We've been asked to bid for the robot cells that a group of public technical colleges is putting out to tender: a white collaborative robot arm with a gripper, for teaching labs. It has to carry 5 kg at the tool face, gripper included, at a reach of 610 mm from the shoulder. The elbow must be able to swing clear of a shelf while the hand stays still. Every joint should manage 150° a second, and the hand should come back to the same spot within 0.1 mm. The gripper handles bottles and cartons 30 to 60 mm across, up to 0.4 kg. The colleges' other tools bolt on with six M4 screws on a 49 mm circle.

It stands at the edge of a 25 mm bench top that nobody may drill, on a patch 200 mm along the edge and 140 mm deep, with no separate control box. One technician carries it, so 10.5 kg at most with gripper and mounting. It runs from their 24 V DC, 25 A supplies, at 200 W lasting with short peaks allowed, and takes an ordinary network cable and a stop button with two contacts. The labs run from 0 to 45 °C, and the tender says IP54. Students stand next to it: it must stop when it bumps into someone, and if the power fails at standstill the loaded hand may sag by 20 mm at most. A college technician must be able to change a joint drive on site with hand tools.

We expect 1,000 a year. Price it for the middle of the market: cost counts in the scoring, but failing a line of the tender loses the bid. We're a machine shop with sheet metal and board assembly. We have no heat-treatment furnace and can't cut precision gears.

# The design

### What 5 kg at 610 mm asks of each joint

The worst case is the arm stretched out level. The payload alone puts 5 × 9.81 × 0.61 = 30 N m on the shoulder, 17 N m on the elbow at 354 mm, and 7 N m on the wrist at 144 mm. With the arm's own weight I estimate 43, 22 and 8.4 N m. These figures size the gears, motors and brakes.

### Seven joints on one centre line

Six joints can put the hand anywhere, but each hand position then leaves only a few fixed places for the elbow. Swinging the elbow past a shelf takes a seventh joint, a roll in the upper arm. Roll and pitch joints alternate, at spacings of 256, 210 and 144 mm, which add up to the 610 mm. The first three axes meet in one point, and so do the last three.

### One joint design in three sizes

Using the shoulder's joint everywhere would save drawings. But a wrist link would then weigh about 1.6 kg instead of 0.6, so the three wrist joints would add nearly 3 kg, and only 0.7 kg is spare. There are three sizes: large for J1 and J2, medium for J3 and J4, small for J5 to J7.

A planetary gearbox with 3 arcminutes of play moves the hand by 0.5 mm at full reach, five times the limit. I use bought strain-wave gears, each with a crossed-roller bearing. The gear's hat stands still and its outer ring turns, so ratios of 100 and 80 act as 101 and 81. At 3,000 rpm that gives about 180 and 225° a second.

The motors give 0.06 N m per ampere. At 80% gear efficiency:

- Large: 12.5 A × 0.06 × 101 × 0.8 = 60.6 N m, and 107 N m at a peak of 22 A.
- Medium: 30 N m at 7.8 A, and 56 N m at peak.
- Small: 10 N m at 2.6 A, and 28 N m at peak.

The wrist has the least to spare, 10 against 8.4 N m.

Sixteen M3 screws hold the large output flange by friction. At 4 kN each and a friction of 0.15 they carry 16 × 4,000 × 0.15 × 0.0305 = 293 N m, and the twelve on the gear's hat 12 × 4,000 × 0.15 × 0.0315 = 227 N m, against an estimated 193 N m in an emergency stop. The small hat's eight M2 screws, at 1.6 kN each, carry only 43 N m against 28 × 193 / 107 = 51 N m, and must become twelve.

Motor and rear housings are turned from 6061, motor and output shafts from 7075. A warm aluminium seat lets go of a steel ring: at 75 K over room temperature a 32 mm seat opens by about 0.026 mm. The locating bearing is therefore bonded.

### Holding the arm without power

Shorted windings only damp, so the loaded arm would sink. A pin dropped into a wheel fixed to the shaft would hold, but would stop the rotor dead and shock the gear. Here a sprung pin catches a twelve-toothed wheel that is squeezed between two dry linings, so the wheel can slip. For the large joint, 2 faces × 0.35 × 75 N × 14.8 mm × 101 = 78 N m, or 1.8 times the load. The medium and small joints slip at 43 and 20 N m. With every thickness at its worst limit I estimate that the three still hold 66, 34 and 15 N m, which is above the load.

A tooth comes round within 30° of motor turn. At full reach that lets the hand drop by 3.2 mm from J2, 2.3 mm from J4 and 0.9 mm from J6, 6.4 mm together. The clutches then slip until the fall is stopped. At their lowest friction, and without the gears' own, J2 turns on by 43 / (78 − 43) = 1.2 times its first drop, J4 by 1.0 and J6 by 0.7 times. That adds about 7 mm. Six teeth would double both, to 27 mm in all against the 20 allowed. The twelve are only 3 mm wide, which leaves even the small joints' pins 2.5 mm of play to fall in.

### Cast shells with hidden screws

The shells are 82, 70 and 57 mm across. Milling the shoulder housing from solid would start from about 3.7 kg of aluminium, and its 73 mm inside is wider than its 70 mm mouth. For the same reason a steel core could not be drawn from a die casting. Sand cores can be shaken out, so the six arm shells and the base are A356 castings, machined at the seats and painted white. The foundry must heat treat them to T6.

Each joint slides into its shell and is held by radial screws, which a silicone band covers. On pitch joints the next link starts as a flat ear, held to the output by six screws and two dowels under a round cap. The first joint's torque bends the upper arm's ear sideways. In an emergency stop a web of 8 mm, with 6 mm under the screw heads, would come to an estimated 154 MPa against a yield of about 165. So it is 10 mm thick, and 9.5 mm under the heads, for 154 / 1.25² = 99 MPa or less. Scaled to the forearm's 4.5 mm web, the same estimate gives 154 × 56/107 × 70/60 × (8/4.5)² = 297 MPa, and 226 MPa for the hand link's 4 mm. They must grow to about 8 and 6 mm.

### Controller, power and leads inside the arm

A separate box is ruled out, so two 64 mm boards sit one above the other in the base column. Each joint has its own driver board. One 24 V pair and one data pair run from joint to joint through bores of 11, 9 and 7 mm in the output shafts. They twist in a PTFE liner between two rubber grips.

200 W is 8.3 A. J2 at peak torque and full speed delivers 107 × 3.14 = 336 W and draws about 21 A, so the controller must plan moves within the supply. Braking returns up to 336 × 0.8 = 269 W. Two 4.7 ohm resistors on the base cover take 297 W at 26.4 V and 270 W at 25.2 V. Each contact of the stop button holds on one of two switches in series.

### Clamped to the bench

The base bolts to a 172 × 106 × 10 mm aluminium plate under two bought G-clamps. Tipping backwards has the shortest lever, 41 mm from the clamps to the plate's edge. With the arm upright, the load's inertia acts 0.86 m over the bench but 0.61 m from J2, so the plate feels 1.41 times J2's torque. Its peak alone then asks 1.41 × 107 / 0.041 = 3.7 kN, or 1.8 kN per clamp.

An emergency stop asks 1.41 × 193 / 0.041 = 6.6 kN, or 3.3 kN per clamp. Tightening by hand doesn't surely give that, and at about 520 MPa it would bend a 13 × 16 mm frame of ductile iron for good. So the frames are forged steel, 16 × 19 mm, and the spindles end in a hexagon for a torque wrench, which comes with the arm. At 0.2 × 10 mm × 3.2 kN = 6.4 N m each clamp presses with 3.2 kN, and still with 2.4 kN if friction takes a quarter. Pads 32 mm wide spread it to 4 MPa under the bench top. But 2.4 kN is short of 3.3 kN, so the plate could lift. Clamps and plate must be 20 mm deeper, which asks 1.41 × 193 / 0.061 / 2 = 2.2 kN, and 8 N m then leaves 3 kN.

### A gripper that keeps its hold

Jaws on slides, each with 35 mm of travel and a 20 mm carriage, need a body about 110 mm wide. Two parallelogram linkages open to 70 mm on a body 85 mm wide, and only the open fingers span about 111 mm. A geared motor drives an M4 screw, whose 3.6° lead locks itself. With 120 N on the nut, each pad presses with 19 N or more from 30 mm upwards, before pin friction.

### Assembly and service

Each joint is built and closed on the bench, then slid into its shell. Work runs outward from the base: thread the leads, fix the joint, bolt on the next link through its cap opening. To change a drive, take off the bands and caps beside it, undo the screws, part its leads and draw the joint out. A coil of spare lead in each drum's neck lets the pitch joint there come out far enough to unplug. J1, J3 and J5 come free only after the pitch joint that follows them. Each ear has a zero mark, but the drum beside it and the roll joints have none, so a new joint's zero has to be measured.

### Verdict on each target

- Reach and payload: met at 610 mm and 5 kg by calculation, with the load's centre at the tool face. About 30 mm beyond it the wrist reaches its rated 10 N m. The gears are slimmer than catalogue units, so the supplier must prove their ratings.
- Elbow free to swing: met, as the seventh joint lets it circle the line from shoulder to wrist, except at full stretch.
- Joint speed: met, about 178° a second at the slowest, but only while no student is in reach.
- Return within 0.1 mm: to be tested.
- Gripper: 70 mm opening, met. At 30 mm, 2 × 19 N × 0.3 friction = 11 N against a weight of 3.9 N, met. With the pads nearly shut the force falls to about 12 N each.
- Tool screws, network and two-contact stop: met, with six M4 threads on 49 mm, an RJ45 jack and a four-pole socket.
- Bench: met, with no drilling and no separate box, on 172 × 116 mm of the 200 × 140 with the bench edge against the clamps. The hold in an emergency stop is missed until plate and clamps are deeper, on 136 mm.
- Mass: 9.8 kg as drawn against 10.5, of which 1.7 kg for mounting and plugs is an estimate. Not shown until the changes to plate, clamps and webs are added.
- 200 W lasting: met only as long as the controller limits the moves.
- 0 to 45 °C: to be tested.
- IP54: to be tested on the arm; missed by the gripper, which is IP40. Its motor and board need a gasketed bay with a seal on the lead screw. The gasket's way between the two halves and a plain length of screw for the seal have yet to be worked out, and may lengthen the gripper.
- Sag: to be tested. On paper it is 6.4 + 7 = 13 mm against 20 at the clutches' lowest friction. With every thickness at its worst limit too, six teeth would give about 35 mm, and twelve give 35 / 2 = 18 mm. Neither figure counts the fall while the pin drops. The gears' own friction will shorten it; by how much is to be tested. So is whether the pin still catches at full speed, and from standstill soon enough to stay within 20 mm.
- Stop on contact: sensed from motor current, to be tested.
- Drive change on site: to be tested, once drums and roll joints have zero marks too.
- Price: not costed at 1,000 a year, nor is the foundry's heat treatment. Both need quotes before the bid.

Weak spots, of which I accept only the last:

- From full speed with 5 kg at full reach, J2 runs on by an estimated 10 to 23°. A harder brake would overload the gear. While students are in reach, the controller therefore holds the arm to a monitored speed limit. The arm starts under it, and both power switches open if an encoder shows a joint running faster. Only a technician lifts the limit, when no student is in reach. The safe speed has yet to be found by test.
- In such a stop J2 could ask 3.3 kN of each clamp as drawn, or 2.2 kN once plate and clamps are deeper. The clamps, tightened by torque wrench on a 25 mm top, have yet to be tested well above that.
- The ranges are limited by software only, with no hard stops. Before release, the power switches must also open at a passed limit, or stops be added.
- The wrist's slim brake solenoid has to be made to order.

The gripper's sealed bay and the changes to hat screws, webs, zero marks, plate and clamps are not in the model that follows yet. They hold up the release for the tender, as the test of the sag does. The safe speed, the guard on the joints' ranges and the clamps' test hold it up for the students' safety.

design.py (build123d, millimetres) builds the pieces and their assembly, and ends with product, the parts list, where each made piece names the folder of its shop programs. Its other words: bodies: what moves as one, the first standing still; joins: how the copies of a body hold; joints: a tree, each at 0 in the pose drawn; stops: copies that meet at the end of a range; loops: pins that close a linkage; couples: gears, screws, belts and cables; cables: drawn only; order: each copy with the way it comes from, and how far; show: about six seconds of the product at work; stands: false if it is held, hung or bolted down; mounted: what a wall, door or bench holds; yearly: how many are made in a year; spec: the ratings, loads, sizes and flows of such a product; drives: what moves each axis; tools: tool points with their payload; tolerances: datums, sizes and fits that matter, by piece. Part 1 of 4:

FILE: design.py
"""Seven-axis collaborative arm, 610 mm reach and 5 kg payload, with a two-finger gripper, on a clamped desk plate."""

import math
from functools import cache
from types import SimpleNamespace as Sizes
from typing import NamedTuple

from build123d import *


# ---------------------------------------------------------------- axes
SHOULDER_HEIGHT, UPPER_ARM_LENGTH, FOREARM_LENGTH, HAND_LENGTH = 240.5, 256, 210, 144
POSE = (-19.5, 97.5, 33, 0.5, 42, 100, -19)  # J1 to J7, from the upright zero
LIMITS = (178, 130, 178, 135, 178, 128, 360)

# ---------------------------------------------------------------- fits and threads
SLIP, RUN, PRESS = 0.03, 0.05, 0.02  # on the diameter
TIGHT, EASY = 0.01, 0.02  # a thin-section bearing is tight by one ring at most; a ring that slides or is bonded has play
PITCH = {2: 0.4, 2.5: 0.45, 3: 0.5, 4: 0.7, 5: 0.8, 6: 1, 8: 0.75, 10: 0.75, 12: 1}  # M8 to M12: the fine threads of panel parts
CLEAR = {2: 2.4, 2.5: 2.9, 3: 3.4, 4: 4.5, 5: 5.5, 6: 6.6}  # ISO 273
CAP_HEAD = {2: 3.8, 2.5: 4.5, 3: 5.5, 4: 7, 6: 10}  # ISO 4762
THIN_HEAD = 0.5  # an M2 screw's ultra-low head, 4 across
SUNK_HEAD, SUNK_BY = 2.24, 0.05  # ISO 10642: the head in diameters, and how far it lies under the face
KEY, KEY_SEAT = 2, 1.2  # DIN 6885 key 2 x 2
CORD, GLAND = 1, 0.8  # static O-rings, squeezed 20%
DOWEL_LONG = {2.5: 6, 3: 8, 4: 8, 5: 8}  # ISO 2338; each is pressed in by half its length

# ---------------------------------------------------------------- joint modules: Z toward the output, z = 0 at the seam
BAND_STRETCH = 0.012  # a band is moulded this much under its groove
SEAM, LAND, BAND_T = 0.25, 2.5, 0.6  # half the running gap; from the seam to the band; the depth of the band's groove
# The radial screws' angles in the main bearing, where they leave a gap for the driver to pass a drum's neck, and in the output flange.
EIGHT_SCREWS = [[side * angle for angle in (22.5, 67.5, 112.5, 150) for side in (1, -1)]] * 2
SIXTEEN_SCREWS = [20 * k - 150 for k in range(16)], [22.5 * (k + 0.5) for k in range(16)]
FLANGE_T, HAT_T, HOUSING_FLANGE_T, BEARING_W, WINDING, STAR_T, SHIELD_T, SPIGOT, BOARD_T, COVER_T, COVER_POST = 6, 1.5, 3, 4, 3, 1.2, 0.5, 5, 1.6, 1, 6
SKIRT, SKIRT_DEEP, DIAPHRAGM, HAT_CORD, HAT_GLAND = 0.6, 1.5, 0.3, 0.7, (1, 0.55)
# The radial screws are sunk until at most 0.6 of shank stands free. Peak torque together with the loaded arm's tilting moment bends them by 50 MPa on J1,
# 35 on J3 and 79 on J5, without any friction in the seat; an M3 lasts at 81 MPa, an M2.5 at 89.
RADIAL_HEAD, RING_SCREW = 5.6, 5  # DIN 965 M3 and ISO 10642 M2.5 have the same head, which a band covers
COLLAR_STEP = 0.5  # in a shell's bore: the main bearing's collar stops on it, short of the screws' holes
GEAR_KEY, ROTOR_KEY, LEADS_AT, OUTPUT_HEAD_AT = 6, 12, 270, 135
RIM_RELIEF, RELIEF_FROM = 6, 17  # the cut's width, and the angle from a post to the centre of its end
STATOR_PIN, STATOR_PIN_IN, STATOR_PIN_AT = (2, 6), 1, 240  # ISO 2338; it stands in a groove of the stator, and sets its angle within 0.1 degrees
CAM_LIP, DISC_LIP, ENCODER_T, ENCODER_GAP = 0.6, 0.5, 2, 0.7  # the lengths that set the gap add up to 0.36 each way at worst
ENCODERS_APART, ENCODER_HUB = 1, 1.3  # between the rims of disc and ring; the wall of the hub behind a thin rim
TAIL_SUNK, TAIL_LIP = 0.1, 0.8  # the tail bearing lies under the shaft's end, and the encoder disc's lip reaches over its outer ring
WAVE_FREE, WAVE_FITTED = 1.3, 0.8  # the wave spring behind the floating bearing
LINER_T, LINER_OUT = 0.3, 1  # the PTFE liner of an output shaft, and how far it stands out past the shaft's end
GRIP_T, GRIP_W, GRIP_SQUEEZE, GRIP_TONGUE, BUS_PINCH = 3, 11.5, 0.6, (5, 1.5), 1.5  # the rubber grips at both ends of a harness's twisting length
GAP_PAD = (27, 7)  # from the bridge's transistors to the cover
CONNECTOR, XT30, FLAT_COUPLING, FOAM_TAPE = (7.5, 11, 5.5), (13.6, 5.3, 15), (9, 3, 12), (8, 8, 0.8)
RECEPTACLE, MINI_PITCH, MINI_LONG, MINI_HIGH = (2.6, 5), 1.25, 6, 3.2
EAR_BOLTS = [side * angle for angle in (45, 99, 153) for side in (1, -1)]  # they fit one way only, and leave a lane for the harness
EAR_DOWELS = (72, 234)  # without any friction they carry the joint's peak torque at 140 MPa or less on the ear's web
# A disc spring presses the brake wheel between two dry linings, with a friction of 0.35 to 0.45. At the joint it slips at 78 to 100 N m (large), 43 to 55 N m
# (medium) or 20 to 26 N m (small): 1.8, 2 and 2.3 times the 43, 22 and 8.4 N m of the loaded arm or more, and under the gear's peak if the pin falls in at speed.
STAR_GAP, STAR_TOOTH = 1.5, 2.8
CLUTCH_BAND, STRIP_BAND = 0.025, 0.03  # plus or minus, on what sets the disc spring's room: the spacer's step and each lining; wheel and pressure ring, of precision strip (ISO 9445)
SLEEVE_T, CLUTCH_PLAY, LINING, LINING_T, PRESSURE_T, DRIVE_SLOT = 1, 0.3, (2.4, 6.8), 0.5, 1.5, KEY + 0.1  # LINING: its diameters over the shaft's
BRAKE_SPRING = (2.2, 6.7)  # likewise
# eye: the hole in the driver board, for the lead or for the slim solenoid itself. plug: how far the lead's plug stands from it, and at what angle.
SOLENOID = Sizes(name="Brake", thread=5, body=7.8, long=6.5, flats=7, pin=2.5, eye=4.5, plug=(5, 0), grams=(2.6, 0.4))
SLIM_SOLENOID = Sizes(name="Small brake", thread=4, body=6, long=9, flats=5, pin=2, eye=7, plug=(8, 20), grams=(2.1, 0.3))
LEAD_ARCH = 3  # from the slim solenoid's end to its plug


def module(**sizes):
    """One size of joint module, with the levels of its stack from the output flange back to the cover."""
    m = Sizes(**sizes)
    m.screw_z = LAND + m.band / 2
    m.spline, m.top = m.screw_z - FLANGE_T / 2, m.screw_z + FLANGE_T / 2
    m.collar = -m.spline - 0.9
    m.nose = m.spline - 2
    m.tip = m.nose - BEARING_W - 0.4 - CAM_LIP
    m.cam_back = m.tip - 0.7 - GEAR_KEY
    m.face = -m.ring - HAT_T
    m.pilot, m.hat_seal, m.track = m.gear - 2 * SKIRT, m.gear_circle - m.screw - 2, m.shaft - 1
    m.seat_z = m.face - HOUSING_FLANGE_T - 5.5  # the shell is bored past the gear screws' heads
    m.wall_z = m.face - 3.2
    m.seal_z = m.wall_z + BEARING_W
    m.stack_front = m.face - 7
    m.stack_back = m.stack_front - m.stack
    m.wheel_z = m.stack_back - WINDING - STAR_GAP
    m.hub_back = m.wheel_z + LINING_T + PRESSURE_T + m.spring_fitted
    m.lining_z = m.wheel_z - STAR_T - LINING_T
    m.rear_z = m.stack_back - 7.5
    m.wave_z = m.rear_z - BEARING_W - WAVE_FITTED
    m.floor = m.rear_z - SPIGOT - 1
    m.tail = m.floor - m.encoder_rim
    m.magnet_z = m.tail - DISC_LIP - ENCODERS_APART - m.encoder_rim + ENCODER_T
    m.tube_end = m.magnet_z - ENCODER_T - 0.5
    m.board_z = m.floor - m.chamber
    m.cover_z = m.board_z - BOARD_T - COVER_POST
    m.post_circle = m.rear - 4.5
    m.keys = ((m.tube_bearing, m.cam_back + GEAR_KEY / 2, GEAR_KEY), (m.shaft, m.wheel_z + 0.2 + ROTOR_KEY / 2, ROTOR_KEY))  # the rotor's key drives the spacer too
    m.bend = 3 * m.power + 0.2
    m.wire_z = m.board_z - BOARD_T - 3
    m.out_x, m.in_x = m.bend + 2, -m.eye / 2 - 2 - CONNECTOR[0]
    m.grip_x, m.grip_well, m.bridge = m.out_x - GRIP_T - 0.2, m.hollow + 5, m.leads - 4.5
    return m


# amps: the motor's rated and peak current at 0.06 N m/A; its back EMF is 19 V at full speed. spring: thickness, free height, newtons as fitted.
# wave: thickness, waves, newtons as fitted. radial: thread, length in the flange, shell under the head's top. pinch: the grips' hole for the 24 V pair.
# gear_screws: their number, and the first one's angle. ear_grip: what a counterbore leaves of the ear's web under a screw's head.
# brake: the pin's radius. chamber: the encoders' room, from the rear housing's floor to the driver board. encoder_rim: the thickness of disc and ring at their tracks.
LARGE = module(name="Large", shell=82, wall=4.5, band=7, size=20, ratio=100, rated=60, peak=107, speed=180, amps=(12.5, 22), gear=70, flex=51, race=58, roller=2.5, ring=16.5, seat=15.5,
               screw=3, gear_screws=(12, 15), gear_circle=63, output_screws=16, output_circle=61, radial=(3, 8, 1.9), ear_screw=(4, 16), ear_dowel=5, ear_circle=45, web=9, ear_grip=9.5, housing=56, stator=52, air_gap=34, stack=19,
               shaft=25, bearing=32, tube=15, tube_bearing=21, hollow=11, way_y=2.8, rear=62, brake=21, spring=(0.35, 0.85, 75), spring_fitted=0.5, leads=24.2, disc=33, magnet=23, board=63, eye=14, power=3.4,
               radial_at=SIXTEEN_SCREWS, wave=(0.35, 5, 42), sensor_at=205, pinch=2.8, solenoid=SOLENOID, brake_at=90, motor_head_at=45, posts_at=30, chamber=9, encoder_rim=ENCODER_T, board_eye=14)
MEDIUM = module(name="Medium", shell=70, wall=3.8, band=6, size=17, ratio=80, rated=30, peak=56, speed=225, amps=(7.8, 14.6), gear=60, flex=43, race=49.4, roller=2, ring=15, seat=13.5,
                screw=2.5, gear_screws=(12, 15), gear_circle=54, output_screws=16, output_circle=52, radial=(3, 8, 1.9), ear_screw=(4, 10), ear_dowel=4, ear_circle=36, web=3.5, ear_grip=3.5, housing=49, stator=45, air_gap=29, stack=15,
                shaft=20, bearing=27, tube=12, tube_bearing=18, hollow=9, way_y=2.3, rear=54, brake=17.5, spring=(0.3, 0.8, 62), spring_fitted=0.5, leads=20.7, disc=26, magnet=19, board=55, eye=12, power=3,
                radial_at=SIXTEEN_SCREWS, wave=(0.35, 4, 30), sensor_at=205, pinch=2.1, solenoid=SOLENOID, brake_at=90, motor_head_at=45, posts_at=30, chamber=9, encoder_rim=ENCODER_T, board_eye=12)
SMALL = module(name="Small", shell=57, wall=3.2, band=6, size=14, ratio=80, rated=10, peak=28, speed=225, amps=(2.6, 7.3), gear=50, flex=36, race=41, roller=1.5, ring=15, seat=12.5,
               screw=2, gear_screws=(8, 0), gear_circle=45, output_screws=8, output_circle=43.5, radial=(2.5, 6, 2.2), ear_screw=(3, 8), ear_dowel=3, ear_circle=26, web=3, ear_grip=3, housing=41, stator=38, air_gap=24, stack=9,
               shaft=17, bearing=23, tube=10, tube_bearing=15, hollow=7, way_y=1.8, rear=43, brake=14.5, spring=(0.2, 0.7, 32), spring_fitted=0.4, leads=17.2, disc=22, magnet=15, board=47, eye=12, power=2.4,
               radial_at=EIGHT_SCREWS, wave=(0.4, 3, 23), sensor_at=138, pinch=1.5, solenoid=SLIM_SOLENOID, brake_at=65, motor_head_at=225, posts_at=90, chamber=5.5, encoder_rim=1, board_eye=9)
MODULES = (LARGE, LARGE, MEDIUM, MEDIUM, SMALL, SMALL, SMALL)
BUS, LEAD, THIN_LEAD, LEAD_HOLE, LEAD_PITCH = 2, 1.5, 0.7, 2, 3.2
ONWARD = (3.4, 3.4, 3, 2.4, 2.4, 2, 1.6)  # the 24 V pair that leaves each joint, in FEP: 1, 1, 0.75, 0.5, 0.5, 0.35 and 0.25 mm2

# ---------------------------------------------------------------- desk plate and base
PLATE, PLATE_T, PLATE_CORNER, DESK_T = (172, 106), 10, 12, 25
CLAMPS, CLAMP_BAR, CLAMP_THROAT, CLAMP_TOP, CLAMP_JAW = ((-65, -12, 7), (63, -12, 0)), 16, 69, 32, -52
CLAMP_DROP = 98  # from the desk's top to the spindles' ends, which lie at z = 0
FOOT, FOOT_T, FOOT_CIRCLE, FOOT_ANGLES = 107, 8, 94, (30, 150, 210, 330)
FOOT_DOWEL, FOOT_DOWELS, FOOT_SLOT = 5, (0, 180), 0.6  # the second dowel stands in a slot, which takes up their distance
BLOCK_W, BLOCK_H, BLOCK_Y = 68, 46, -42.5
PLATE_EDGE, BASE_EDGE = 0.5, 0.4  # chamfers on the cut edges that a hand meets
HATCH, HATCH_LIP, HATCH_COVER, HATCH_T, HATCH_CIRCLE = 66, 10, 84, 2, 75
HATCH_SUNK = 0.4  # the cover lies this far above the mounting face, so that the arm stands on its foot ring
HATCH_DEEP = HATCH_SUNK + HATCH_T
PANEL, PANEL_T, PANEL_Z, PANEL_SCREWS, WINDOW = (66, 37), 3, 27, (61, 30), (52, 28)
MOUTH, MOUTH_CORNER, MOUTH_DEEP = (52.8, 28.8), 3.4, 2.5  # milled in the cast window: the panel's nuts clear it however their corners stand
NETWORK_AT, INLET_AT, SWITCH_AT, STOP_AT, JACK, JACK_SCREWS = (-15, 0), (18, -6), (3, 6), (1, -8), (15, 13), 17.5  # on the panel
SIGNALS_AT = (19.5, 8)
JACK_DEEP, JACK_FLANGE, JACK_NOSE = 16.5, (19, 26, 5.5), (13.4, 11)
HATCH_SEAL, PANEL_SEAL, JACK_SEAL = 68, (56.4, 32.4, 5.2), (16, 23, 3)  # an O-ring's bore; the path that one is laid on, with its corner
PANEL_CORD, PANEL_GLAND = 1.5, (2, 1.15)  # a closed groove; the panel bows by under 0.1 of the 0.35 squeeze
BASE_BOARD, BASE_BOARD_CUT, BASE_POST_CIRCLE, BASE_POSTS = 64, -21, 54, (8, 20)
RESISTOR, RESISTORS_AT, RESISTOR_LEGS = (10.4, 16.2, 3.2), ((-19, -4), (7, -4)), (5.08, 16)  # TO-220
THERMOSTAT_AT, STOP_RESISTOR_AT, LEG_HOLE = (-6, -4), (20, -4), 1.2
ON_COVER = (*RESISTORS_AT, THERMOSTAT_AT, STOP_RESISTOR_AT)
STACK_AT, STACK_PINS = (12, 23), [(x, y) for y in (-1, 1) for x in range(-5, 6, 2)]
# Each panel part's place and depth, and the nose of its rear plug: each has its own size, and a corner cut off as a key
PANEL_BACKS, REAR_PLUG = {"inlet": (INLET_AT, 15, (8.6, 4.2, 6)), "switch": (SWITCH_AT, 12, (4.6, 4.6, 4)), "stop": (STOP_AT, 10, (3.6, 5.4, 4)),
                          "signals": (SIGNALS_AT, 10, (4.2, 5, 4)), "network": (NETWORK_AT, PANEL_T + JACK_DEEP, (9.5, 2.6, 2.8))}, 4

# ---------------------------------------------------------------- tool end and gripper: z = 0 on the flange, the fingers open along Y
TOOL_ROOM, TOOL_FLOOR, TOOL_CIRCLE, TOOL_PILOT, BUTTON_Z = 42, 5.5, 49, 36, -11
BUTTONS_AT, SOCKET_AT, SOCKET_Z = (168, 12), 90, -14
TOOL_BOARD, TOOL_POSTS, TOOL_POST, SPOT_DEPTH = 38, 25, 3, 1
TOOL_LEADS = ((BUTTONS_AT[0], 12.5, 4.2, 3), (BUTTONS_AT[1], 12.5, -4.2, 3), (SOCKET_AT, 10.5, 5.2, 6))  # angle, radius, offset and poles of each plug
ADAPTER_T, ADAPTER_SCREWS = 8, (11, 18)
TOOL_DOWEL, TOOL_DOWEL_AT, ADAPTER_DOWELS = 3, 300, (7.5, 14)
PALM_W, PALM_T, PALM_FLARE, PALM_END, PALM_GAP = 42, 22, 62, 102.5, 14.6
PALM_SCREWS = [(y, z) for y in (-17, 17) for z in (13, 59)]
DOWEL, PALM_DOWELS = 2.5, ((0, 12), (6, 100.2))
INNER_PIVOT, OUTER_PIVOT, LINK, LINK_LEAN, PIN = (28.5, 88), (38, 86), 42, 2, 3
LINK_T, LUG_T, LINK_PLATE_T, LINK_W, FORK, LINK_SPACER = 14.2, 8, 3, 6, 8.5, 5.5
OVERTRAVEL = 0.4  # of the nut after the pads meet: it takes up the play of the pins
CRANK, COUPLER, NUT_PIN_Y, NUT, SCREW_END = 15, 13, 8.5, (18, 9, 8), 40
GRIP_MOTOR = (15.9, 26)
GEARBOX, GEARBOX_Z, BAY, GRIP_BOARD, GRIP_BOARD_X = (16, 20, 12), 48, (17, 36, 17, 43), (18.6, 25), -13
FINGER_REACH, PAD, OPENING, HELD, BOTTLE_Z = 26, (14, 1.5, 16), 70, 44, 149
GRIP_SOCKET_Z, COUPLING_AT, COUPLING_WAY = 28, (2, 52, -9.5), (0, 0.84, 0.55)
GRIPPER_LEAD = ((0, 42.5, 5), (-6, 64, -9), (-3, 97, -13), (0, 124, -6), (19, 113, 9), (10, 96, 11))

# ---------------------------------------------------------------- shells
CAP_TILT, EAR_FULLNESS, CAP_WALL, CAP_RIM, CAP_LIP, EAR_RELIEF = 3, 4.7, 1.6, 2, 2, 5
LEAD_IN, LEAD_IN_ANGLE, LEAD_IN_ROUND = 0.9, 20, 0.3  # ISO 3601-2: an ear's mouth opens by 0.33 a side, and the cap's O-ring is squeezed by 0.2
CAP_SHOULDER, CAP_PLAY = 0.7, 0.15  # a step on the cap's lip pushes the O-ring past the lead-in, and leaves it a gland that is 75% full
PRY, PRY_UNDER, PRY_DEEP = 16, 0.8, 1  # a scallop in the ear, under the cap's rim and outside its seal, for a blade to lift the cap
STOCK = 1  # left in the castings on what is machined
PLUG, PLUG_T, PLUG_AT, PLUG_TILT = 15, 2.5, (-32, -31.3, 27.7), 26

# A drum lies along X, from its seam at -seat to its closed end; its collar sits on the roll joint at z = -drop.
# Rows steer a faired loft: z, x of the outer side, of the widest line and of the inner side, half width, fullness along x and y.
SHOULDER = Sizes(name="Shoulder housing", holds=LARGE, on=LARGE, seat=16, end=69, corner=10, drop=110, blend=10, rows=[  # neck and collar as on the elbow
    (-100.5, -41, 0, 41, 41, 2, 2), (-96, -41, 0, 41, 41, 2, 2), (-88, -37, 2, 42, 39, 2, 2), (-79, -20, 12, 44, 34, 2, 2),
    (-69, 1, 24, 49, 28, 2, 2), (-56, 8, 31, 55, 27, 2, 2), (-40, 5, 33, 60, 30, 2, 2), (-24, 3, 34, 63, 33, 2, 2), (-8, 3, 34, 63, 34, 2, 2)])
ELBOW = Sizes(name="Elbow housing", holds=MEDIUM, on=MEDIUM, seat=14.5, end=63, corner=10, drop=102, blend=10, rows=[
    (-93.5, -35, 0, 35, 35, 2, 2), (-90, -35, 0, 35, 35, 2, 2), (-83, -30, 3, 36, 33, 2, 2), (-75, -14, 12, 39, 28, 2, 2),
    (-64, 3, 24, 45, 23, 2, 2), (-50, 8, 30, 51, 23, 2, 2), (-35, 5, 31, 55, 26, 2, 2), (-20, 3, 31, 57, 28, 2, 2), (-6, 3, 31, 57, 29, 2, 2)])
WRIST = Sizes(name="Wrist housing", holds=SMALL, on=SMALL, seat=10, end=56, corner=8, drop=83, blend=7, rows=[
    (-74.5, -28.5, 0, 28.5, 28.5, 2, 2), (-71, -28.5, 0, 28.5, 28.5, 2, 2), (-65, -27, 1, 29, 28, 2, 2), (-58, -16, 8, 32, 24, 2, 2),
    (-50, 1, 19, 37, 19, 2, 2), (-40, 8, 26, 43, 19, 2, 2), (-28, 7, 28, 48, 21, 2, 2), (-16, 5, 28, 51, 23, 2, 2), (-5, 5, 28, 51, 24, 2, 2)])
DRUMS = {drum.name: drum for drum in (SHOULDER, ELBOW, WRIST)}

# A link's ear lies on the drum's seam and is thick up to the cap's seat; its barrel ends at the roll joint, z = length.
UPPER_ARM = Sizes(name="Upper arm", holds=MEDIUM, on=LARGE, seat=SHOULDER.seat, thick=28.5, cap=73, dome=5, cap_screws=(35, 120), length=UPPER_ARM_LENGTH - ELBOW.drop, rows=[
    (27, -50.3, -19, -10, 31.5, 4.5, 3.4), (36, -47.7, -22, -12, 27, 3.8, 2.8), (45, -43.6, -25, -14, 26, 2.8, 2.4), (54, -39, -22, -5, 28, 2.3, 2.2), (64, -38, -12, 14, 31, 2, 2),
    (75, -36, -3, 31, 34, 2, 2), (89, -35, 0, 35, 35, 2, 2), (106, -35, 0, 35, 35, 2, 2), (125, -35, 0, 35, 35, 2, 2), (145.5, -35, 0, 35, 35, 2, 2)])
FOREARM = Sizes(name="Forearm", holds=SMALL, on=MEDIUM, seat=ELBOW.seat, thick=22.5, cap=61, dome=4.5, cap_screws=(35, 135), length=FOREARM_LENGTH - WRIST.drop, rows=[
    (23, -41, -17, -9, 27, 4.5, 3.4), (31, -38.5, -20, -11, 22.5, 3.8, 2.8), (39, -35, -22, -12, 21, 2.8, 2.4), (46, -32, -18, -3, 23, 2.3, 2.2), (53, -31, -9, 13, 26, 2, 2),
    (61, -30, -2, 27, 28, 2, 2), (72, -28.5, 0, 28.5, 28.5, 2, 2), (86, -28.5, 0, 28.5, 28.5, 2, 2), (102, -28.5, 0, 28.5, 28.5, 2, 2), (118.5, -28.5, 0, 28.5, 28.5, 2, 2)])
HAND = Sizes(name="Hand link", holds=SMALL, on=SMALL, seat=WRIST.seat, thick=19.5, cap=50, dome=4, cap_screws=(58, 150), length=114, rows=[
    (19, -33, -12, -4, 22.5, 4.5, 3.4), (26, -30.5, -14, -6, 20, 3.8, 2.8), (32, -29.5, -16, -8, 20, 2.8, 2.4), (38, -28.5, -13, 0, 23, 2.3, 2.2), (43, -28.5, -7, 14, 26, 2, 2),
    (48, -28.5, -1, 27, 28, 2, 2), (58, -28.5, 0, 28.5, 28.5, 2, 2), (72, -28.5, 0, 28.5, 28.5, 2, 2), (89, -28.5, 0, 28.5, 28.5, 2, 2), (105.5, -28.5, 0, 28.5, 28.5, 2, 2)])


# ---------------------------------------------------------------- features that many pieces share
HERE, FLIP = Location(), Rot(180, 0, 0)


def level(z):
    return Pos(0, 0, z)


def steps(count, start=0.0):
    return [start + k * 360 / count for k in range(count)]


def on_circle(d, z, angles):
    return [Rot(0, 0, angle) * Pos(d / 2, 0, z) for angle in angles]


def radially(d, z, angles):
    return [place * Rot(0, 90, 0) for place in on_circle(d, z, angles)]


def corners(a, b):
    return [Pos(i * a / 2, k * b / 2) for i, k in ((1, 1), (-1, 1), (-1, -1), (1, -1))]


def broken(profile):
    """A closed profile with its chamfers: a third number at a corner is the chamfer's size."""
    out = []
    for k, (r, z, *size) in enumerate(profile):
        ways = [(Vector(*profile[i % len(profile)][:2]) - Vector(r, z)).normalized() * size[0] for i in (k - 1, k + 1)] if size else [Vector()]
        out += [(r + way.X, z + way.Y) for way in ways]
    return out


def turned(profile, place=HERE, mode=Mode.ADD, rounds=()):
    """Revolves a closed profile of (radius, z) about the Z axis of place; rounds: (corner, radius)."""
    with BuildSketch(Plane(place * Plane.XZ.location)) as half:
        with BuildLine():
            Polyline(*broken(profile), close=True)
        make_face()
        for corner, radius in rounds:
            fillet(half.vertices().sort_by_distance((*corner, 0))[0], radius)
    revolve(half.sketch, place.z_axis, mode=mode)


def ring(inner, outer, z0, z1, place=HERE, mode=Mode.ADD):
    turned([(inner / 2, z0), (outer / 2, z0), (outer / 2, z1), (inner / 2, z1)], place, mode)


def rod(d, z0, z1, places=(HERE,), mode=Mode.ADD):
    with Locations(*[place * level((z0 + z1) / 2) for place in places]):
        Cylinder(d / 2, abs(z1 - z0), mode=mode)


def bore(d, z0, z1, places=(HERE,)):
    rod(d, z0, z1, places, Mode.SUBTRACT)


def block(a, b, z0, z1, place=HERE, mode=Mode.ADD, corner=0.0):
    with BuildSketch(Plane(place * level(z0))) as outline:
        RectangleRounded(a, b, corner) if corner else Rectangle(a, b)
    extrude(outline.sketch, z1 - z0, mode=mode)


def laid_groove(path, wide, deep, place=HERE):
    """For an O-ring that is laid on a rectangle with round corners."""
    a, b, corner = path
    with BuildSketch(Plane(place)) as groove:
        RectangleRounded(a + wide, b + wide, corner + wide / 2)
        RectangleRounded(a - wide, b - wide, corner - wide / 2, mode=Mode.SUBTRACT)
    extrude(groove.sketch, -deep, mode=Mode.SUBTRACT)


def hexagon(flats, z0, z1, mode=Mode.ADD):
    with BuildSketch(Plane.XY.offset(z0)) as outline:
        RegularPolygon(flats / 2, 6, major_radius=False)
    extrude(outline.sketch, z1 - z0, mode=mode)


class Holes(NamedTuple):
    """Like holes; each place has its origin in the mouth and Z out of the metal. The depth of a tapped hole is the thread's."""
    places: list
    d: float
    depth: float
    through: bool = False
    tap: bool = False
    ream: bool = False
    sink: float = 0
    counterbore: tuple = ()

    @property
    def drill(self):
        return self.d - PITCH[self.d] if self.tap else round(self.d - 0.2, 1) if self.ream else self.d

    @property
    def drill_depth(self):
        return self.depth + (0 if self.through else 2 * PITCH[self.d] if self.tap else 0.6 if self.ream else 0)


def drilled(*patterns):
    for holes in (holes for holes in patterns if holes.places):
        r, core, over = holes.d / 2, holes.drill / 2, 1.5
        if holes.counterbore:
            wide, deep = holes.counterbore
            mouth = [(wide / 2, over), (wide / 2, -deep), (r, -deep - max(0, holes.sink / 2 - r))]
        else:
            mouth = [(holes.sink / 2 + over, over), (r, r - holes.sink / 2)] if holes.sink else [(r, over)]
        pilot = [(core, -holes.depth), (core, -holes.drill_depth)] if core < r else []
        foot = [(r, -holes.depth - 0.3), (0, -holes.depth - 0.3)] if holes.through else [(r, -holes.depth), *pilot, (0, -holes.drill_depth - core * math.tan(math.radians(20)))]
        with BuildPart(mode=Mode.PRIVATE) as drill:
            turned([(0, over), *mouth, *foot])
        with Locations(*holes.places):
            add(drill.part, mode=Mode.SUBTRACT)


def sunk(places, size, depth, well=0.0, head=None):
    head = round((head or SUNK_HEAD * size) + 2 * SUNK_BY, 1)
    return Holes(places, CLEAR[size], depth, through=True, sink=head, counterbore=(head, well) if well else ())


def dowel_holes(places, d, tight):
    return Holes(places, d + (-PRESS if tight else SLIP), DOWEL_LONG[d] / 2 + (0 if tight else 0.5), ream=True, sink=d + 0.6)


# ---------------------------------------------------------------- lofted skins
def faired(rows, steps):
    """Rows at even steps on the cubic B-spline that the given rows steer."""
    beyond = lambda a, b: [2 * u - v for u, v in zip(a, b)]
    net, out = [beyond(rows[0], rows[1]), *rows, beyond(rows[-1], rows[-2])], []
    for i in range((len(rows) - 1) * steps + 1):
        k = min(i // steps, len(rows) - 2)
        t = i / steps - k
        weights = ((1 - t) ** 3, 3 * t**3 - 6 * t * t + 4, 3 * (t + t * t - t**3) + 1, t**3)
        out.append([sum(w * v for w, v in zip(weights, column)) / 6 for column in zip(*net[k:k + 4])])
    return out


def section(z, x0, mid, x1, half, px, py):
    """One closed outline: a full curve on the outer side of the widest line, half an ellipse on the inner side."""
    points = []
    for k in range(28):
        c, s = math.cos(turn := math.pi / 2 + k * math.pi / 14), math.sin(turn)
        size = 1
        for _ in range(8 if c < 0 else 0):
            size /= (abs(c * size) ** px + abs(s * size) ** py) ** (2 / (px + py))
        points.append(Vector(mid + c * size * (mid - x0 if c < 0 else x1 - mid), half * s * size, z))
    return Wire([Edge.make_spline(points, periodic=True, parameters=list(range(29)))])


def lofted(rows):
    return Solid.make_loft([section(*row) for row in rows])


def inside(rows, fine, wall):
    """The rows of the room: a ball as large as the wall is rolled along the inside of the skin."""
    out = []
    for z, x0, mid, x1, half, px, py in rows:
        near = [(row, math.sqrt(wall**2 - (row[0] - z) ** 2)) for row in fine if abs(row[0] - z) < wall]
        a, b = max(row[1] + t for row, t in near), min(row[3] - t for row, t in near)
        out.append((z, a, a + (b - a) * (mid - x0) / (x1 - x0), b, min(row[4] - t for row, t in near), px, py))
    return out


def ear_rows(link):
    """The round ear as rows, from its tip to where the neck leaves it."""
    r, n, step, rows = link.on.shell / 2, EAR_FULLNESS, 14, []
    crown = lambda radius: (1 - (radius / r) ** n) ** (1 / n)
    for turn in range(7, 120, step):
        c, s = math.cos(math.radians(turn)), math.sin(math.radians(turn))
        steer = r if turn < step else 3 * r / (2 + math.cos(math.radians(step)))
        high = (link.thick - r * c * math.tan(math.radians(CAP_TILT))) / crown(link.cap / 2)
        rows.append((-steer * c, -link.seat - high * crown(abs(r * c)), -link.seat - 2, 8 - link.seat, steer * s, n, 2 + (n - 2) * s * s))
    return rows


def pitch_seam(shell):
    """A pitch joint's seam, with Z toward its output."""
    return Pos(-shell.seat, 0, 0) * Rot(0, -90, 0)


def cap_seat(link):
    return pitch_seam(link) * Pos(0, 0, link.thick) * Rot(0, -CAP_TILT, 0)


def collar_seam(drum):
    """The seam of the roll joint under a drum, with Z toward its output."""
    return level(-drum.drop)


# ---------------------------------------------------------------- cast shells
# A shell is its skin less its room, with "stock" on the faces that are machined afterwards. The castings are heat treated to T6.
ASIDE = Rot(0, 0, 35)


def band_seat(m, place, stock):
    """The groove for a band and the land between it and the seam, behind the seam at place."""
    r, back = m.shell / 2, -LAND - m.band - 1
    turned([(0, back), (r - BAND_T, back), (r - BAND_T, -LAND), (r, -LAND), (r, stock - SEAM), (0, 2.5 * stock - SEAM)], place * ASIDE)


def gear_seat(m):
    """The bore that takes a module by its main bearing; the bearing's collar stops on the shoulder."""
    r, mouth = m.gear / 2, m.gear / 2 + COLLAR_STEP
    return [(0, 5), (mouth + 0.4, 5), (mouth + 0.4, -SEAM), (mouth, -SEAM - 0.4), (mouth, m.collar), (r, m.collar), (r, m.seat_z), (0, m.seat_z)]


def flange_seat(m):
    """The bore that takes a module's output flange."""
    r = m.gear / 2
    return [(0, -5), (r + 0.5, -5), (r + 0.5, SEAM), (r, SEAM + 0.5), (r, m.top), (0, m.top)]


def radial_places(m, d, side):
    """Side -1: into the main bearing; side 1: into the output flange."""
    return radially(d, side * m.screw_z, m.radial_at[side > 0])


def band_screws(m, seam, side):
    """The countersunk holes under a band."""
    floor = m.shell - 2 * BAND_T
    wall = (floor - m.gear) / 2
    return sunk([seam * place for place in radial_places(m, floor, side)], m.radial[0], wall, round(wall - m.radial[2], 1), RADIAL_HEAD)


@cache
def drum_outside(name):
    drum = DRUMS[name]
    r, deep = drum.holds.shell / 2, drum.seat + drum.end
    with BuildPart() as skin:
        with BuildSketch(Plane(pitch_seam(drum) * ASIDE * Plane.XZ.location)) as half:
            with BuildLine():
                Polyline((0, -deep), (0, 0), (r, 0), (r, r / 14 - deep))
                TangentArc((0, -deep), (r, r / 14 - deep), tangent=(1, 0))
            make_face()
            fillet(half.vertices().sort_by_distance((r, -deep, 0))[0], drum.corner)
        revolve(axis=Axis.X)
        add(lofted(faired(drum.rows, 2)))
        neck = skin.faces().filter_by(GeomType.BSPLINE).sort_by(SortBy.AREA)[-1]
        fillet([edge for edge in neck.edges() if edge.bounding_box().min.Z > -r - 2], drum.blend)
        bore(2 * r + 20, -LAND - drum.holds.band, 1, [pitch_seam(drum)])
    return skin.part


def drum_skin(drum, stock=0.0):
    outside = drum_outside(drum.name)
    with BuildPart() as skin:
        add(outside)
        band_seat(drum.holds, pitch_seam(drum), stock)
        band_seat(drum.on, collar_seam(drum) * FLIP, stock)
    return skin.part


def drum_room(drum, prints=1.0):
    m, wall = drum.holds, drum.holds.wall
    r, seat, deep = m.shell / 2 - wall, m.gear / 2 - STOCK, drum.seat + drum.end - wall
    rows = faired(drum.rows, 2)[1:-1]
    with BuildPart() as room:
        turned([(0, prints), (seat, prints), (seat, -m.seat), (r, -m.seat - 3), (r, r / 14 - deep), (r / 4, 0.2 - deep), (0, 0.2 - deep)], pitch_seam(drum) * ASIDE, rounds=[((r, -deep), drum.corner - wall)])
        add(lofted(inside(rows, faired(drum.rows, 30), wall + 0.1)))
        rod(drum.on.gear - 6, -prints, drum.on.top + 4, [collar_seam(drum) * ASIDE])
    return room.part


def drum_holes(drum):
    return [band_screws(drum.holds, pitch_seam(drum), -1), band_screws(drum.on, collar_seam(drum), 1)]


def drum_housing(drum):
    skin, room = drum_skin(drum), drum_room(drum)
    with BuildPart() as housing:
        add(skin)
        add(room, mode=Mode.SUBTRACT)
        turned(gear_seat(drum.holds), pitch_seam(drum), Mode.SUBTRACT)
        turned(flange_seat(drum.on), collar_seam(drum), Mode.SUBTRACT)
        drilled(*drum_holes(drum))
    return housing.part


def make_shoulder_housing():
    return drum_housing(SHOULDER)


def make_elbow_housing():
    return drum_housing(ELBOW)


def make_wrist_housing():
    return drum_housing(WRIST)


def drum_relief(link, stock=0.0):
    """The room for the drum beside the ear. In the casting, the sand core forms it."""
    r, face = link.on.shell / 2 + EAR_RELIEF - stock, SEAM - stock
    with BuildPart() as relief:
        turned([(0, face), (r, face), (r, -20), (0, -20)], pitch_seam(link) * Rot(0, 0, 150), rounds=[((r, face), 4)])
    return relief.part


def link_skin(link, stock=0.0):
    r, relief = link.on.shell / 2 + EAR_RELIEF, drum_relief(link)
    with BuildPart() as skin:
        add(lofted(faired(ear_rows(link) + link.rows, 2)))
        band_seat(link.holds, level(link.length), stock)
        if not stock:
            add(relief, mode=Mode.SUBTRACT)
        turned([(0, 2.5 * stock), (r + 10, 0.5 * stock), (r + 10, 20), (0, 20)], cap_seat(link) * ASIDE, Mode.SUBTRACT)
        with BuildSketch(Plane.XZ.offset(link.on.shell / 2 - 0.5)):  # the zero mark
            with Locations((-link.seat - 4, 0)):
                SlotOverall(5, 1)
        extrude(amount=2, mode=Mode.SUBTRACT)
    return skin.part


def cap_lugs(link):
    return [cap_seat(link) * place for place in on_circle(link.cap - 10, -CAP_LIP, [side * angle for angle in link.cap_screws for side in (1, -1)])]


def link_room(link, prints=1.0):
    m, ear = link.holds, link.on
    r, seat, web, mouth = ear.shell / 2, m.gear / 2 - STOCK, ear.top + ear.web, link.cap / 2 - CAP_RIM - 1.5 * STOCK
    rows, fine = (faired(ear_rows(link) + link.rows, count) for count in (2, 30))
    rows, end = inside([row for row in rows if r / 2 < row[0] < link.length - m.seat - 7], fine, m.wall + 0.1), link.length - m.seat - 2
    waist, back = min(row[4] for row in rows), -link.seat - SEAM - m.wall
    rows = [(z, max(a, 3.5 - link.seat - link.thick), min(b, back + max(0, z - r - EAR_RELIEF) ** 2 / 5), half - (b - a < 1.5 * half) if z > r + EAR_RELIEF else waist, min(px, 2.4 if z < r + EAR_RELIEF else 2)) for z, a, _, b, half, px, _ in rows]
    rows = [(z, a, (a + b) / 2, b, half, n, n) for z, a, b, half, n in rows + [(end, *rows[-1][1:])]]
    with BuildPart() as room:
        add(lofted(rows))
        turned([(0, web - 1), (r - ear.wall - 3, web - 1), (r - ear.wall, web + 2), (r - ear.wall, 0.72 * link.thick), (mouth, link.thick - CAP_LIP - 1.7), (mouth, link.thick + prints + 3), (0, link.thick + prints + 3)], pitch_seam(link) * Rot(0, 0, 90))
        bore(ear.gear + 6, -10, web + STOCK, [pitch_seam(link) * Rot(0, 0, 150)])
        for lug in cap_lugs(link):
            block(12, 6, web - link.thick - 1, prints + 10, lug * Pos(3, 0, 0), Mode.SUBTRACT, 2.9)
        turned([(0, -prints), (ear.gear / 2 - STOCK, -prints), (ear.gear / 2 - STOCK, ear.top - STOCK), (ear.eye / 2 + 2, ear.top - STOCK), (ear.eye / 2 + 2, web + 2), (0, web + 2)], pitch_seam(link) * ASIDE)
        rod(2 * seat, -m.seat - 3, prints, [level(link.length) * ASIDE])
    return room.part


def ear_bolts(m, z):
    return on_circle(m.ear_circle, z, EAR_BOLTS)


def ear_dowels(m, z):
    return on_circle(m.ear_circle, z, EAR_DOWELS)


def cap_recess(link):
    """The bore for the cap's lip and its O-ring, from the floor over the lead-in to the cap's seat."""
    r = link.cap / 2 - CAP_RIM
    mouth = r + LEAD_IN * math.tan(math.radians(LEAD_IN_ANGLE))
    return [(0, -CAP_LIP), (r, -CAP_LIP), (r, -LEAD_IN), (mouth, 0), (mouth + 2 * LEAD_IN_ROUND, 0), (mouth + 2 * LEAD_IN_ROUND, 1), (0, 1)]


def pry_place(link):
    return cap_seat(link) * Pos(0, link.cap / 2 - PRY_UNDER + PRY / 2)


def plug_place():
    return Pos(*PLUG_AT) * Rot(90 - PLUG_TILT, 0, 0)


def link_holes(link):
    ear, size = link.on, link.on.ear_screw[0]
    return Sizes(band=band_screws(link.holds, level(link.length), -1), cap=Holes(cap_lugs(link), 2, 4.7, tap=True),
                 bolts=Holes([pitch_seam(link) * place for place in ear_bolts(ear, ear.top + ear.web + STOCK)], CLEAR[size], ear.web + STOCK, through=True, counterbore=(2 * size, ear.web + STOCK - ear.ear_grip)),
                 dowels=dowel_holes([pitch_seam(link) * place * FLIP for place in ear_dowels(ear, ear.top)], ear.ear_dowel, False)._replace(depth=ear.web + STOCK, through=True),
                 plug=[Holes([plug_place()], PLUG, PLUG_T, counterbore=(PLUG, PLUG_T))] if link is UPPER_ARM else [])


def arm_link(link):
    skin, room, holes, recess = link_skin(link), link_room(link), link_holes(link), cap_recess(link)
    with BuildPart() as shell:
        add(skin)
        add(room, mode=Mode.SUBTRACT)
        turned(gear_seat(link.holds), level(link.length), Mode.SUBTRACT)
        turned(flange_seat(link.on), pitch_seam(link), Mode.SUBTRACT)
        turned(recess, cap_seat(link), Mode.SUBTRACT, rounds=[(corner, LEAD_IN_ROUND) for corner in recess[2:4]])
        bore(PRY, -PRY_DEEP, 1, [pry_place(link)])
        drilled(holes.band, holes.cap, holes.bolts, holes.dowels)
        for seat in holes.plug:
            bore(seat.d, -seat.depth, 1.5, seat.places)
    return shell.part


def make_upper_arm():
    return arm_link(UPPER_ARM)


def make_forearm():
    return arm_link(FOREARM)


def make_hand_link():
    return arm_link(HAND)


def cap_dome(link, under=0.0, low=0.0):
    """The cap's crown, or the one that lies under it by a wall, as a solid down to z = low."""
    r = link.cap / 2 - (CAP_RIM + 1.8 if under else 0.05)
    edge = link.dome - under - (link.dome - 0.8) * (2 * r / link.cap) ** 2
    with BuildPart() as dome:
        with BuildSketch(Plane.XZ):
            with BuildLine():
                Polyline((0, link.dome - under), (0, low), (r + 0.05, low), (r, edge))
                TangentArc((0, link.dome - under), (r, edge), tangent=(1, 0))
            make_face()
        revolve(axis=Axis.Z)
    return dome.part


def cap_wells(link):
    return [cap_seat(link).inverse() * lug * level(CAP_LIP) for lug in cap_lugs(link)]


def ear_cap(link):
    lip, shoulder = (link.cap / 2 - CAP_RIM - gap for gap in (GLAND, CAP_PLAY))
    crown, ceiling, low = cap_dome(link), cap_dome(link, CAP_WALL, -CAP_LIP), -CAP_LIP - 0.5
    with BuildPart() as hollow:
        add(ceiling)
        for well in cap_wells(link):
            turned([(0, low), (3.1, low), (3.3, 5), (0, 5)], well, Mode.SUBTRACT)
    with BuildPart() as cap:
        add(crown)
        turned([(0, -CAP_LIP), (lip - 0.02, -CAP_LIP, 0.3), (lip + 0.02, -CAP_SHOULDER), (shoulder - 0.02, -CAP_SHOULDER), (shoulder, 0), (0, 0)])
        add(hollow.part, mode=Mode.SUBTRACT)
        for well in cap_wells(link):
            turned([(0, low), (CLEAR[2] / 2, low), (CLEAR[2] / 2, 0), (2.2, 0), (2.4, 5), (0, 5)], well, Mode.SUBTRACT)
    return cap.part


def make_shoulder_cap():
    return ear_cap(UPPER_ARM)


def make_elbow_cap():
    return ear_cap(FOREARM)


def make_wrist_cap():
    return ear_cap(HAND)


def ear_plug_profile():
    r = (PLUG - RUN) / 2
    return [(0, 0), (r, 0), (r, -PLUG_T, 0.4), (0, -PLUG_T)]


def make_ear_plug():
    with BuildPart() as plug:
        turned(ear_plug_profile())
    return plug.part


def build_band(m):
    """Its bore is drawn as moulded, under the groove's size."""
    with BuildPart() as band:
        ring(round((m.shell - 2 * BAND_T) * (1 - BAND_STRETCH), 1), m.shell + 0.4, 0.1 - m.band / 2, m.band / 2 - 0.1)
    return band.part

# ---------------------------------------------------------------- base
BASE_SEAM = level(SHOULDER_HEIGHT - SHOULDER.drop)
PANEL_SEAT = Pos(0, BLOCK_Y, PANEL_Z) * Rot(90, 0, 0)


def base_skin(stock=0.0):
    r, top = LARGE.shell / 2, BASE_SEAM.position.Z - LAND - LARGE.band
    with BuildPart() as skin:
        turned([(0, -3), (FOOT / 2, -3), (FOOT / 2, FOOT_T), (r, FOOT_T + 0.5), (r, top), (0, top)], ASIDE, rounds=[((FOOT / 2, FOOT_T), 1.5)])
        with BuildSketch(Plane.XZ.offset(stock - BLOCK_Y)):
            with Locations((0, BLOCK_H / 2 - 2)):
                RectangleRounded(BLOCK_W - stock / 14, BLOCK_H + 4 - stock / 14, 2)
        extrude(amount=-24, taper=-2)
        for draft in {stock, -stock}:
            block(2 * FOOT, 2 * FOOT, -10, 0, level(-2 * stock) * Rot(1.2 * draft, 0, 0), Mode.SUBTRACT)
        block(FOOT, FOOT, stock, 20, PANEL_SEAT, Mode.SUBTRACT)
        band_seat(LARGE, BASE_SEAM, stock)
    return skin.part


def base_room(prints=1.0):
    r, seat, top = LARGE.shell / 2 - LARGE.wall, LARGE.gear / 2 - STOCK, BASE_SEAM.position.Z
    with BuildPart() as room:
        turned([(0, -prints), (HATCH / 2, -prints), (HATCH / 2, HATCH_LIP), (r, HATCH_LIP + 2), (r, top - LARGE.seat - 3), (seat, top - LARGE.seat), (seat, top + prints), (0, top + prints)], ASIDE)
        block(*WINDOW, -22, prints, PANEL_SEAT, corner=3)
    return room.part


def base_holes():
    return Sizes(band=band_screws(LARGE, BASE_SEAM, -1), foot=Holes(on_circle(FOOT_CIRCLE, FOOT_T + 0.5, FOOT_ANGLES), CLEAR[6], FOOT_T + 0.5, through=True, counterbore=(11, 1.5)),
                 hatch=Holes([place * FLIP for place in on_circle(HATCH_CIRCLE, HATCH_DEEP, steps(4, 45))], 2.5, 4.8, tap=True),
                 dowels=dowel_holes([place * FLIP for place in on_circle(FOOT_CIRCLE, 0, FOOT_DOWELS[:1])], FOOT_DOWEL, False),
                 panel=Holes([PANEL_SEAT * place for place in corners(*PANEL_SCREWS)], 2, 5.7, tap=True))


def make_base_housing():
    skin, room = base_skin(), base_room()
    with BuildPart() as housing:
        add(skin)
        foot, *_, rim = housing.faces().filter_by(Plane.XY).sort_by(Axis.Z)
        seat = housing.faces().filter_by(Plane.XZ).sort_by(Axis.Y)[0]
        chamfer([*foot.edges(), *seat.edges().sort_by(Axis.Z)[1:], *rim.edges()], BASE_EDGE)
        add(room, mode=Mode.SUBTRACT)
        turned(gear_seat(LARGE), BASE_SEAM, Mode.SUBTRACT)
        bore(HATCH_COVER - 1, -1, HATCH_DEEP)
        bore(HATCH_SEAL + 2 * CORD, 0, HATCH_DEEP + GLAND)
        block(*MOUTH, -MOUTH_DEEP, 1, PANEL_SEAT, Mode.SUBTRACT, MOUTH_CORNER)
        laid_groove(PANEL_SEAL, *PANEL_GLAND, PANEL_SEAT)
        with BuildSketch():
            with Locations(*on_circle(FOOT_CIRCLE, 0, FOOT_DOWELS[1:])):
                SlotCenterToCenter(FOOT_SLOT, FOOT_DOWEL + RUN)
        extrude(amount=base_holes().dowels.depth, mode=Mode.SUBTRACT)
        drilled(*vars(base_holes()).values())
    return housing.part


def base_posts(z):
    return on_circle(BASE_POST_CIRCLE, z, steps(3, 90))


def base_cover_holes():
    return [sunk([place * FLIP for place in on_circle(HATCH_CIRCLE, 0, steps(4, 45)) + base_posts(0) + [Pos(*spot) for spot in ON_COVER]], 2.5, HATCH_T)]


def make_base_cover():
    with BuildPart() as cover:
        rod(HATCH_COVER - 1.5, 0, HATCH_T)
        drilled(*base_cover_holes())
    return cover.part


def jack_screws():
    return [Pos(*NETWORK_AT) * Pos(0, side * JACK_SCREWS / 2) for side in (1, -1)]


def connector_panel_holes():
    return Holes([place * level(PANEL_T) for place in corners(*PANEL_SCREWS) + jack_screws()], CLEAR[2], PANEL_T, through=True)


def make_connector_panel():
    with BuildPart() as panel:
        with BuildSketch():
            RectangleRounded(*PANEL, 2)
            with Locations(INLET_AT, SWITCH_AT):
                Circle(6.1, mode=Mode.SUBTRACT)
            with Locations(STOP_AT, SIGNALS_AT):
                Circle(4.1, mode=Mode.SUBTRACT)
            with Locations(NETWORK_AT):
                RectangleRounded(JACK_NOSE[0] + 0.4, JACK_NOSE[1] + 0.4, 1, mode=Mode.SUBTRACT)
        extrude(amount=PANEL_T)
        drilled(connector_panel_holes())
    return panel.part


def base_board(notch):
    with BuildPart() as board:
        rod(BASE_BOARD, 0, BOARD_T)
        block(BASE_BOARD, 20, 0, BOARD_T, Pos(0, BASE_BOARD_CUT - 10), Mode.SUBTRACT)
        if notch:
            block(2 * notch, 14, 0, BOARD_T, Pos(-BASE_BOARD / 2, 4), Mode.SUBTRACT, 2)
        bore(2.7, 0, BOARD_T, base_posts(0))
    return board.part


def make_power_board():
    blank = base_board(0)
    with BuildPart() as board:
        add(blank)
        bore(LEG_HOLE, 0, BOARD_T, [Pos(*spot) * Pos(*leg) for spot in ON_COVER for leg in resistor_legs()])
    return board.part


def make_controller_board():
    return base_board(9)


def desk_plate_holes():
    return [Holes(on_circle(FOOT_CIRCLE, PLATE_T, FOOT_ANGLES), 6, PLATE_T, through=True, tap=True), dowel_holes(on_circle(FOOT_CIRCLE, PLATE_T, FOOT_DOWELS), FOOT_DOWEL, True)]


def make_desk_plate():
    with BuildPart() as plate:
        block(*PLATE, 0, PLATE_T, corner=PLATE_CORNER)
        chamfer(plate.edges().filter_by(Plane.XY), PLATE_EDGE)
        drilled(*desk_plate_holes())
    return plate.part


# ---------------------------------------------------------------- joint module, made pieces
def gear_bolts(m, z):
    return on_circle(m.gear_circle, z, steps(*m.gear_screws))


def output_bolts(m, z):
    return on_circle(m.output_circle, z, steps(m.output_screws))


def rear_screws(m, d):
    return radially(d, m.rear_z - SPIGOT / 2, steps(3))


def posts(m, z):
    return on_circle(m.post_circle, z, steps(3, m.posts_at))


def brake_place(m, z):
    return on_circle(2 * m.brake, z, [m.brake_at])


def brake_plug_place(m):
    """On the cover's side of the driver board, beside the eye that the solenoid's lead comes through."""
    far, turn = m.solenoid.plug
    return [Pos(place.position) * FLIP * Rot(0, 0, turn) * Pos(far, 0) for place in brake_place(m, m.board_z - BOARD_T)]


def lead_place(m, z):
    return on_circle(2 * m.leads, z, [LEADS_AT + k * math.degrees(LEAD_PITCH / m.leads) for k in (-1, 0, 1)])


def sensor_place(m, z):
    return on_circle(2 * m.leads, z, [m.sensor_at + k * math.degrees(LEAD_PITCH / m.leads) for k in (-0.5, 0.5)])


def stator_pins(m, z):
    return lead_place(m, z) + sensor_place(m, z)


def clocking_place(m, d):
    return radially(d, m.stack_front - m.stack / 2, [STATOR_PIN_AT])


def keyway(d, z0, z1):
    block(2, KEY + 0.02, z0, z1, Pos(d / 2, 0, 0), Mode.SUBTRACT)


def motor_housing_profile(m):
    """Outside from the seal's boss over the flange, which pilots in the main bearing's skirt, to the open end; then inside: stator seat, bearing seat, seal recess."""
    track, stator, seat, flange, boss = m.track / 2, (m.stator + SLIP) / 2, (m.bearing + SLIP) / 2, (m.pilot - EASY) / 2, m.bearing / 2 + 3
    front, back, end = m.seal_z + 3.5, m.face - HOUSING_FLANGE_T, m.rear_z - SPIGOT
    return [(boss, front, 0.5), (boss, m.face), (flange, m.face, 0.3), (flange, back, 0.1), (m.housing / 2, back), (m.housing / 2, end, 0.2),
            (stator, end, 0.4), (stator, m.stack_front), (stator - 1, m.stack_front), (stator - 1, m.wall_z), (seat, m.wall_z, 0.3), (seat, m.seal_z),
            (track + 2, m.seal_z, 0.3), (track + 2, front - 0.8), (track + 0.3, front - 0.8), (track + 0.3, front)]


def motor_housing_holes(m):
    wall = (m.housing - m.stator) / 2
    return [Holes(gear_bolts(m, m.face), m.screw + 0.2, HOUSING_FLANGE_T, through=True), Holes(rear_screws(m, m.housing), CLEAR[2], wall, through=True),
            Holes(clocking_place(m, m.housing), STATOR_PIN[0] - PRESS, wall, through=True, ream=True)]


def build_motor_housing(m):
    with BuildPart() as housing:
        turned(motor_housing_profile(m))
        ring(m.hat_seal - HAT_GLAND[0], m.hat_seal + HAT_GLAND[0], m.face - HAT_GLAND[1], m.face, mode=Mode.SUBTRACT)
        drilled(*motor_housing_holes(m))
    return housing.part


def rear_housing_profile(m):
    """Outside from the spigot to the rim that carries the driver board, then inside to the seat in which the rear bearing floats."""
    spigot, rim, seat, step = (m.stator - 0.01) / 2, m.rear / 2, (m.bearing + EASY) / 2, m.rear_z - SPIGOT
    return [(spigot, m.rear_z, 0.3), (spigot, step), (rim, step, 0.2), (rim, m.board_z, 0.2), (rim - 4.5, m.board_z, 0.2), (rim - 4.5, m.floor), (seat - 1.2, m.floor),
            (seat - 1.2, m.wave_z), (seat, m.wave_z), (seat, m.rear_z, 0.3)]


def rear_housing_holes(m):
    wall = m.rear_z - m.floor
    return Sizes(posts=Holes([place * FLIP for place in posts(m, m.board_z)], 2, 4.2, tap=True), sides=Holes(rear_screws(m, m.stator), 2, 4.2, tap=True),
                 wall=[Holes([place * FLIP for place in stator_pins(m, m.floor)], LEAD_HOLE, wall, through=True)] + [Holes([place * FLIP], m.solenoid.thread, wall, through=True, tap=True) for place in brake_place(m, m.floor)])


def rim_reliefs(m):
    """Between the posts the small rim is cut away down to the floor, for the solenoid and the receptacles of the stator's pins."""
    return [Edge.make_circle(m.post_circle / 2, start_angle=angle + RELIEF_FROM, end_angle=angle + 120 - RELIEF_FROM) for angle in steps(3, m.posts_at) if m is SMALL]


def build_rear_housing(m):
    holes = rear_housing_holes(m)
    with BuildPart() as housing:
        turned(rear_housing_profile(m))
        for arc in rim_reliefs(m):
            with BuildSketch(Plane.XY.offset(m.board_z)):
                SlotArc(arc, RIM_RELIEF)
            extrude(amount=m.chamber, dir=(0, 0, 1), mode=Mode.SUBTRACT)
        drilled(holes.posts, holes.sides, *holes.wall)
    return housing.part


def motor_shaft_profile(m):
    """Outside in rising steps from the nose over the seal's track and the front bearing's seat to the collar, and on to the tail; then inside."""
    r, nose, seat = (m.shaft - EASY) / 2, m.tube_bearing / 2, (m.tube_bearing + SLIP) / 2
    track, hole, ramp, floor = m.track / 2, m.tube / 2 + 0.4, m.cam_back - 0.2, m.tail + TAIL_SUNK + BEARING_W
    return [(nose, m.tip, 0.3), (nose, ramp), (track, ramp - 1.5 * (track - nose)), (track, m.seal_z + 0.2), (r, m.seal_z - 0.4), (r, m.wall_z), (r + 1, m.wall_z), (r + 1, m.stack_front),
            (r, m.stack_front), (r, m.tail, 0.3), (seat, m.tail, 0.3), (seat, floor), (nose - 1, floor), (nose - 1, floor + 0.5), (hole, floor + 0.5), (hole, m.tip, 0.5)]


def key_place(d, z):
    return Pos(d / 2 - KEY_SEAT, 0, z) * Rot(0, 90, 0)


def build_motor_shaft(m):
    with BuildPart() as shaft:
        turned(motor_shaft_profile(m), ASIDE)
        for d, z, length in m.keys:
            with BuildSketch(Plane(key_place(d, z))):
                SlotOverall(length + 0.1, KEY - PRESS)
            extrude(amount=KEY, mode=Mode.SUBTRACT)
    return shaft.part


def rotor_spacer_profile(m):
    """From the rotor to the rear bearing; it carries the clutch, and has a flange for the rear lining."""
    sleeve, flange, hole = m.shaft / 2 + SLEEVE_T, (m.shaft + LINING[1]) / 2, (m.shaft + SLIP) / 2
    outside = [(sleeve, m.lining_z), (flange, m.lining_z), (flange, m.rear_z + 0.3), (sleeve, m.rear_z + 0.3)]
    return [(sleeve, m.hub_back), *outside, (sleeve, m.rear_z), (hole, m.rear_z), (hole, m.hub_back, 0.3)]


def build_rotor_spacer(m):
    """It is slotted across: one side takes the rotor's key, the other the pressure ring's tab."""
    with BuildPart() as spacer:
        turned(rotor_spacer_profile(m))
        block(m.bearing, DRIVE_SLOT, m.wheel_z, m.hub_back, mode=Mode.SUBTRACT)
    return spacer.part


def output_shaft_profile(m):
    """From the flange over the circular spline's pilot, the nose bearing's seat and the sliding stem to the encoder ring's step. The harness twists along its one bore,
    which ends in a well for the liner's flare and the grip."""
    flange, pilot, hole = (m.gear - SLIP) / 2, (m.flex + 0.2 - SLIP) / 2, m.hollow / 2
    r, stem, end = (m.tube + TIGHT) / 2, (m.tube - EASY) / 2, (m.tube - 1 + PRESS) / 2
    well, floor = m.grip_well / 2, m.top - GRIP_T - LINER_T
    return [(well, m.top, 0.4), (flange, m.top, 0.5), (flange, m.spline, 0.2), (pilot, m.spline), (pilot, m.spline - 1, 0.3), (r + 1, m.spline - 1), (r + 1, m.nose), (r, m.nose),
            (r, m.nose - BEARING_W), (stem, m.nose - BEARING_W - 1), (stem, m.magnet_z), (end, m.magnet_z), (end, m.tube_end, 0.2), (hole, m.tube_end, 0.4), (hole, floor), (well, floor)]


def output_shaft_holes(m):
    return Sizes(gear=Holes(output_bolts(m, m.top), CLEAR[m.screw], FLANGE_T, through=True, counterbore=(CAP_HEAD[m.screw] + 0.5, m.screw + 0.3)),
                 ear=Holes(ear_bolts(m, m.top), m.ear_screw[0], FLANGE_T + 1, through=True, tap=True), dowels=dowel_holes(ear_dowels(m, m.top), m.ear_dowel, True),
                 sides=Holes(radial_places(m, m.gear, 1), m.radial[0], m.radial[1] - m.radial[2] + 1, tap=True))


def build_output_shaft(m):
    with BuildPart() as shaft:
        turned(output_shaft_profile(m))
        drilled(*vars(output_shaft_holes(m)).values())
    return shaft.part
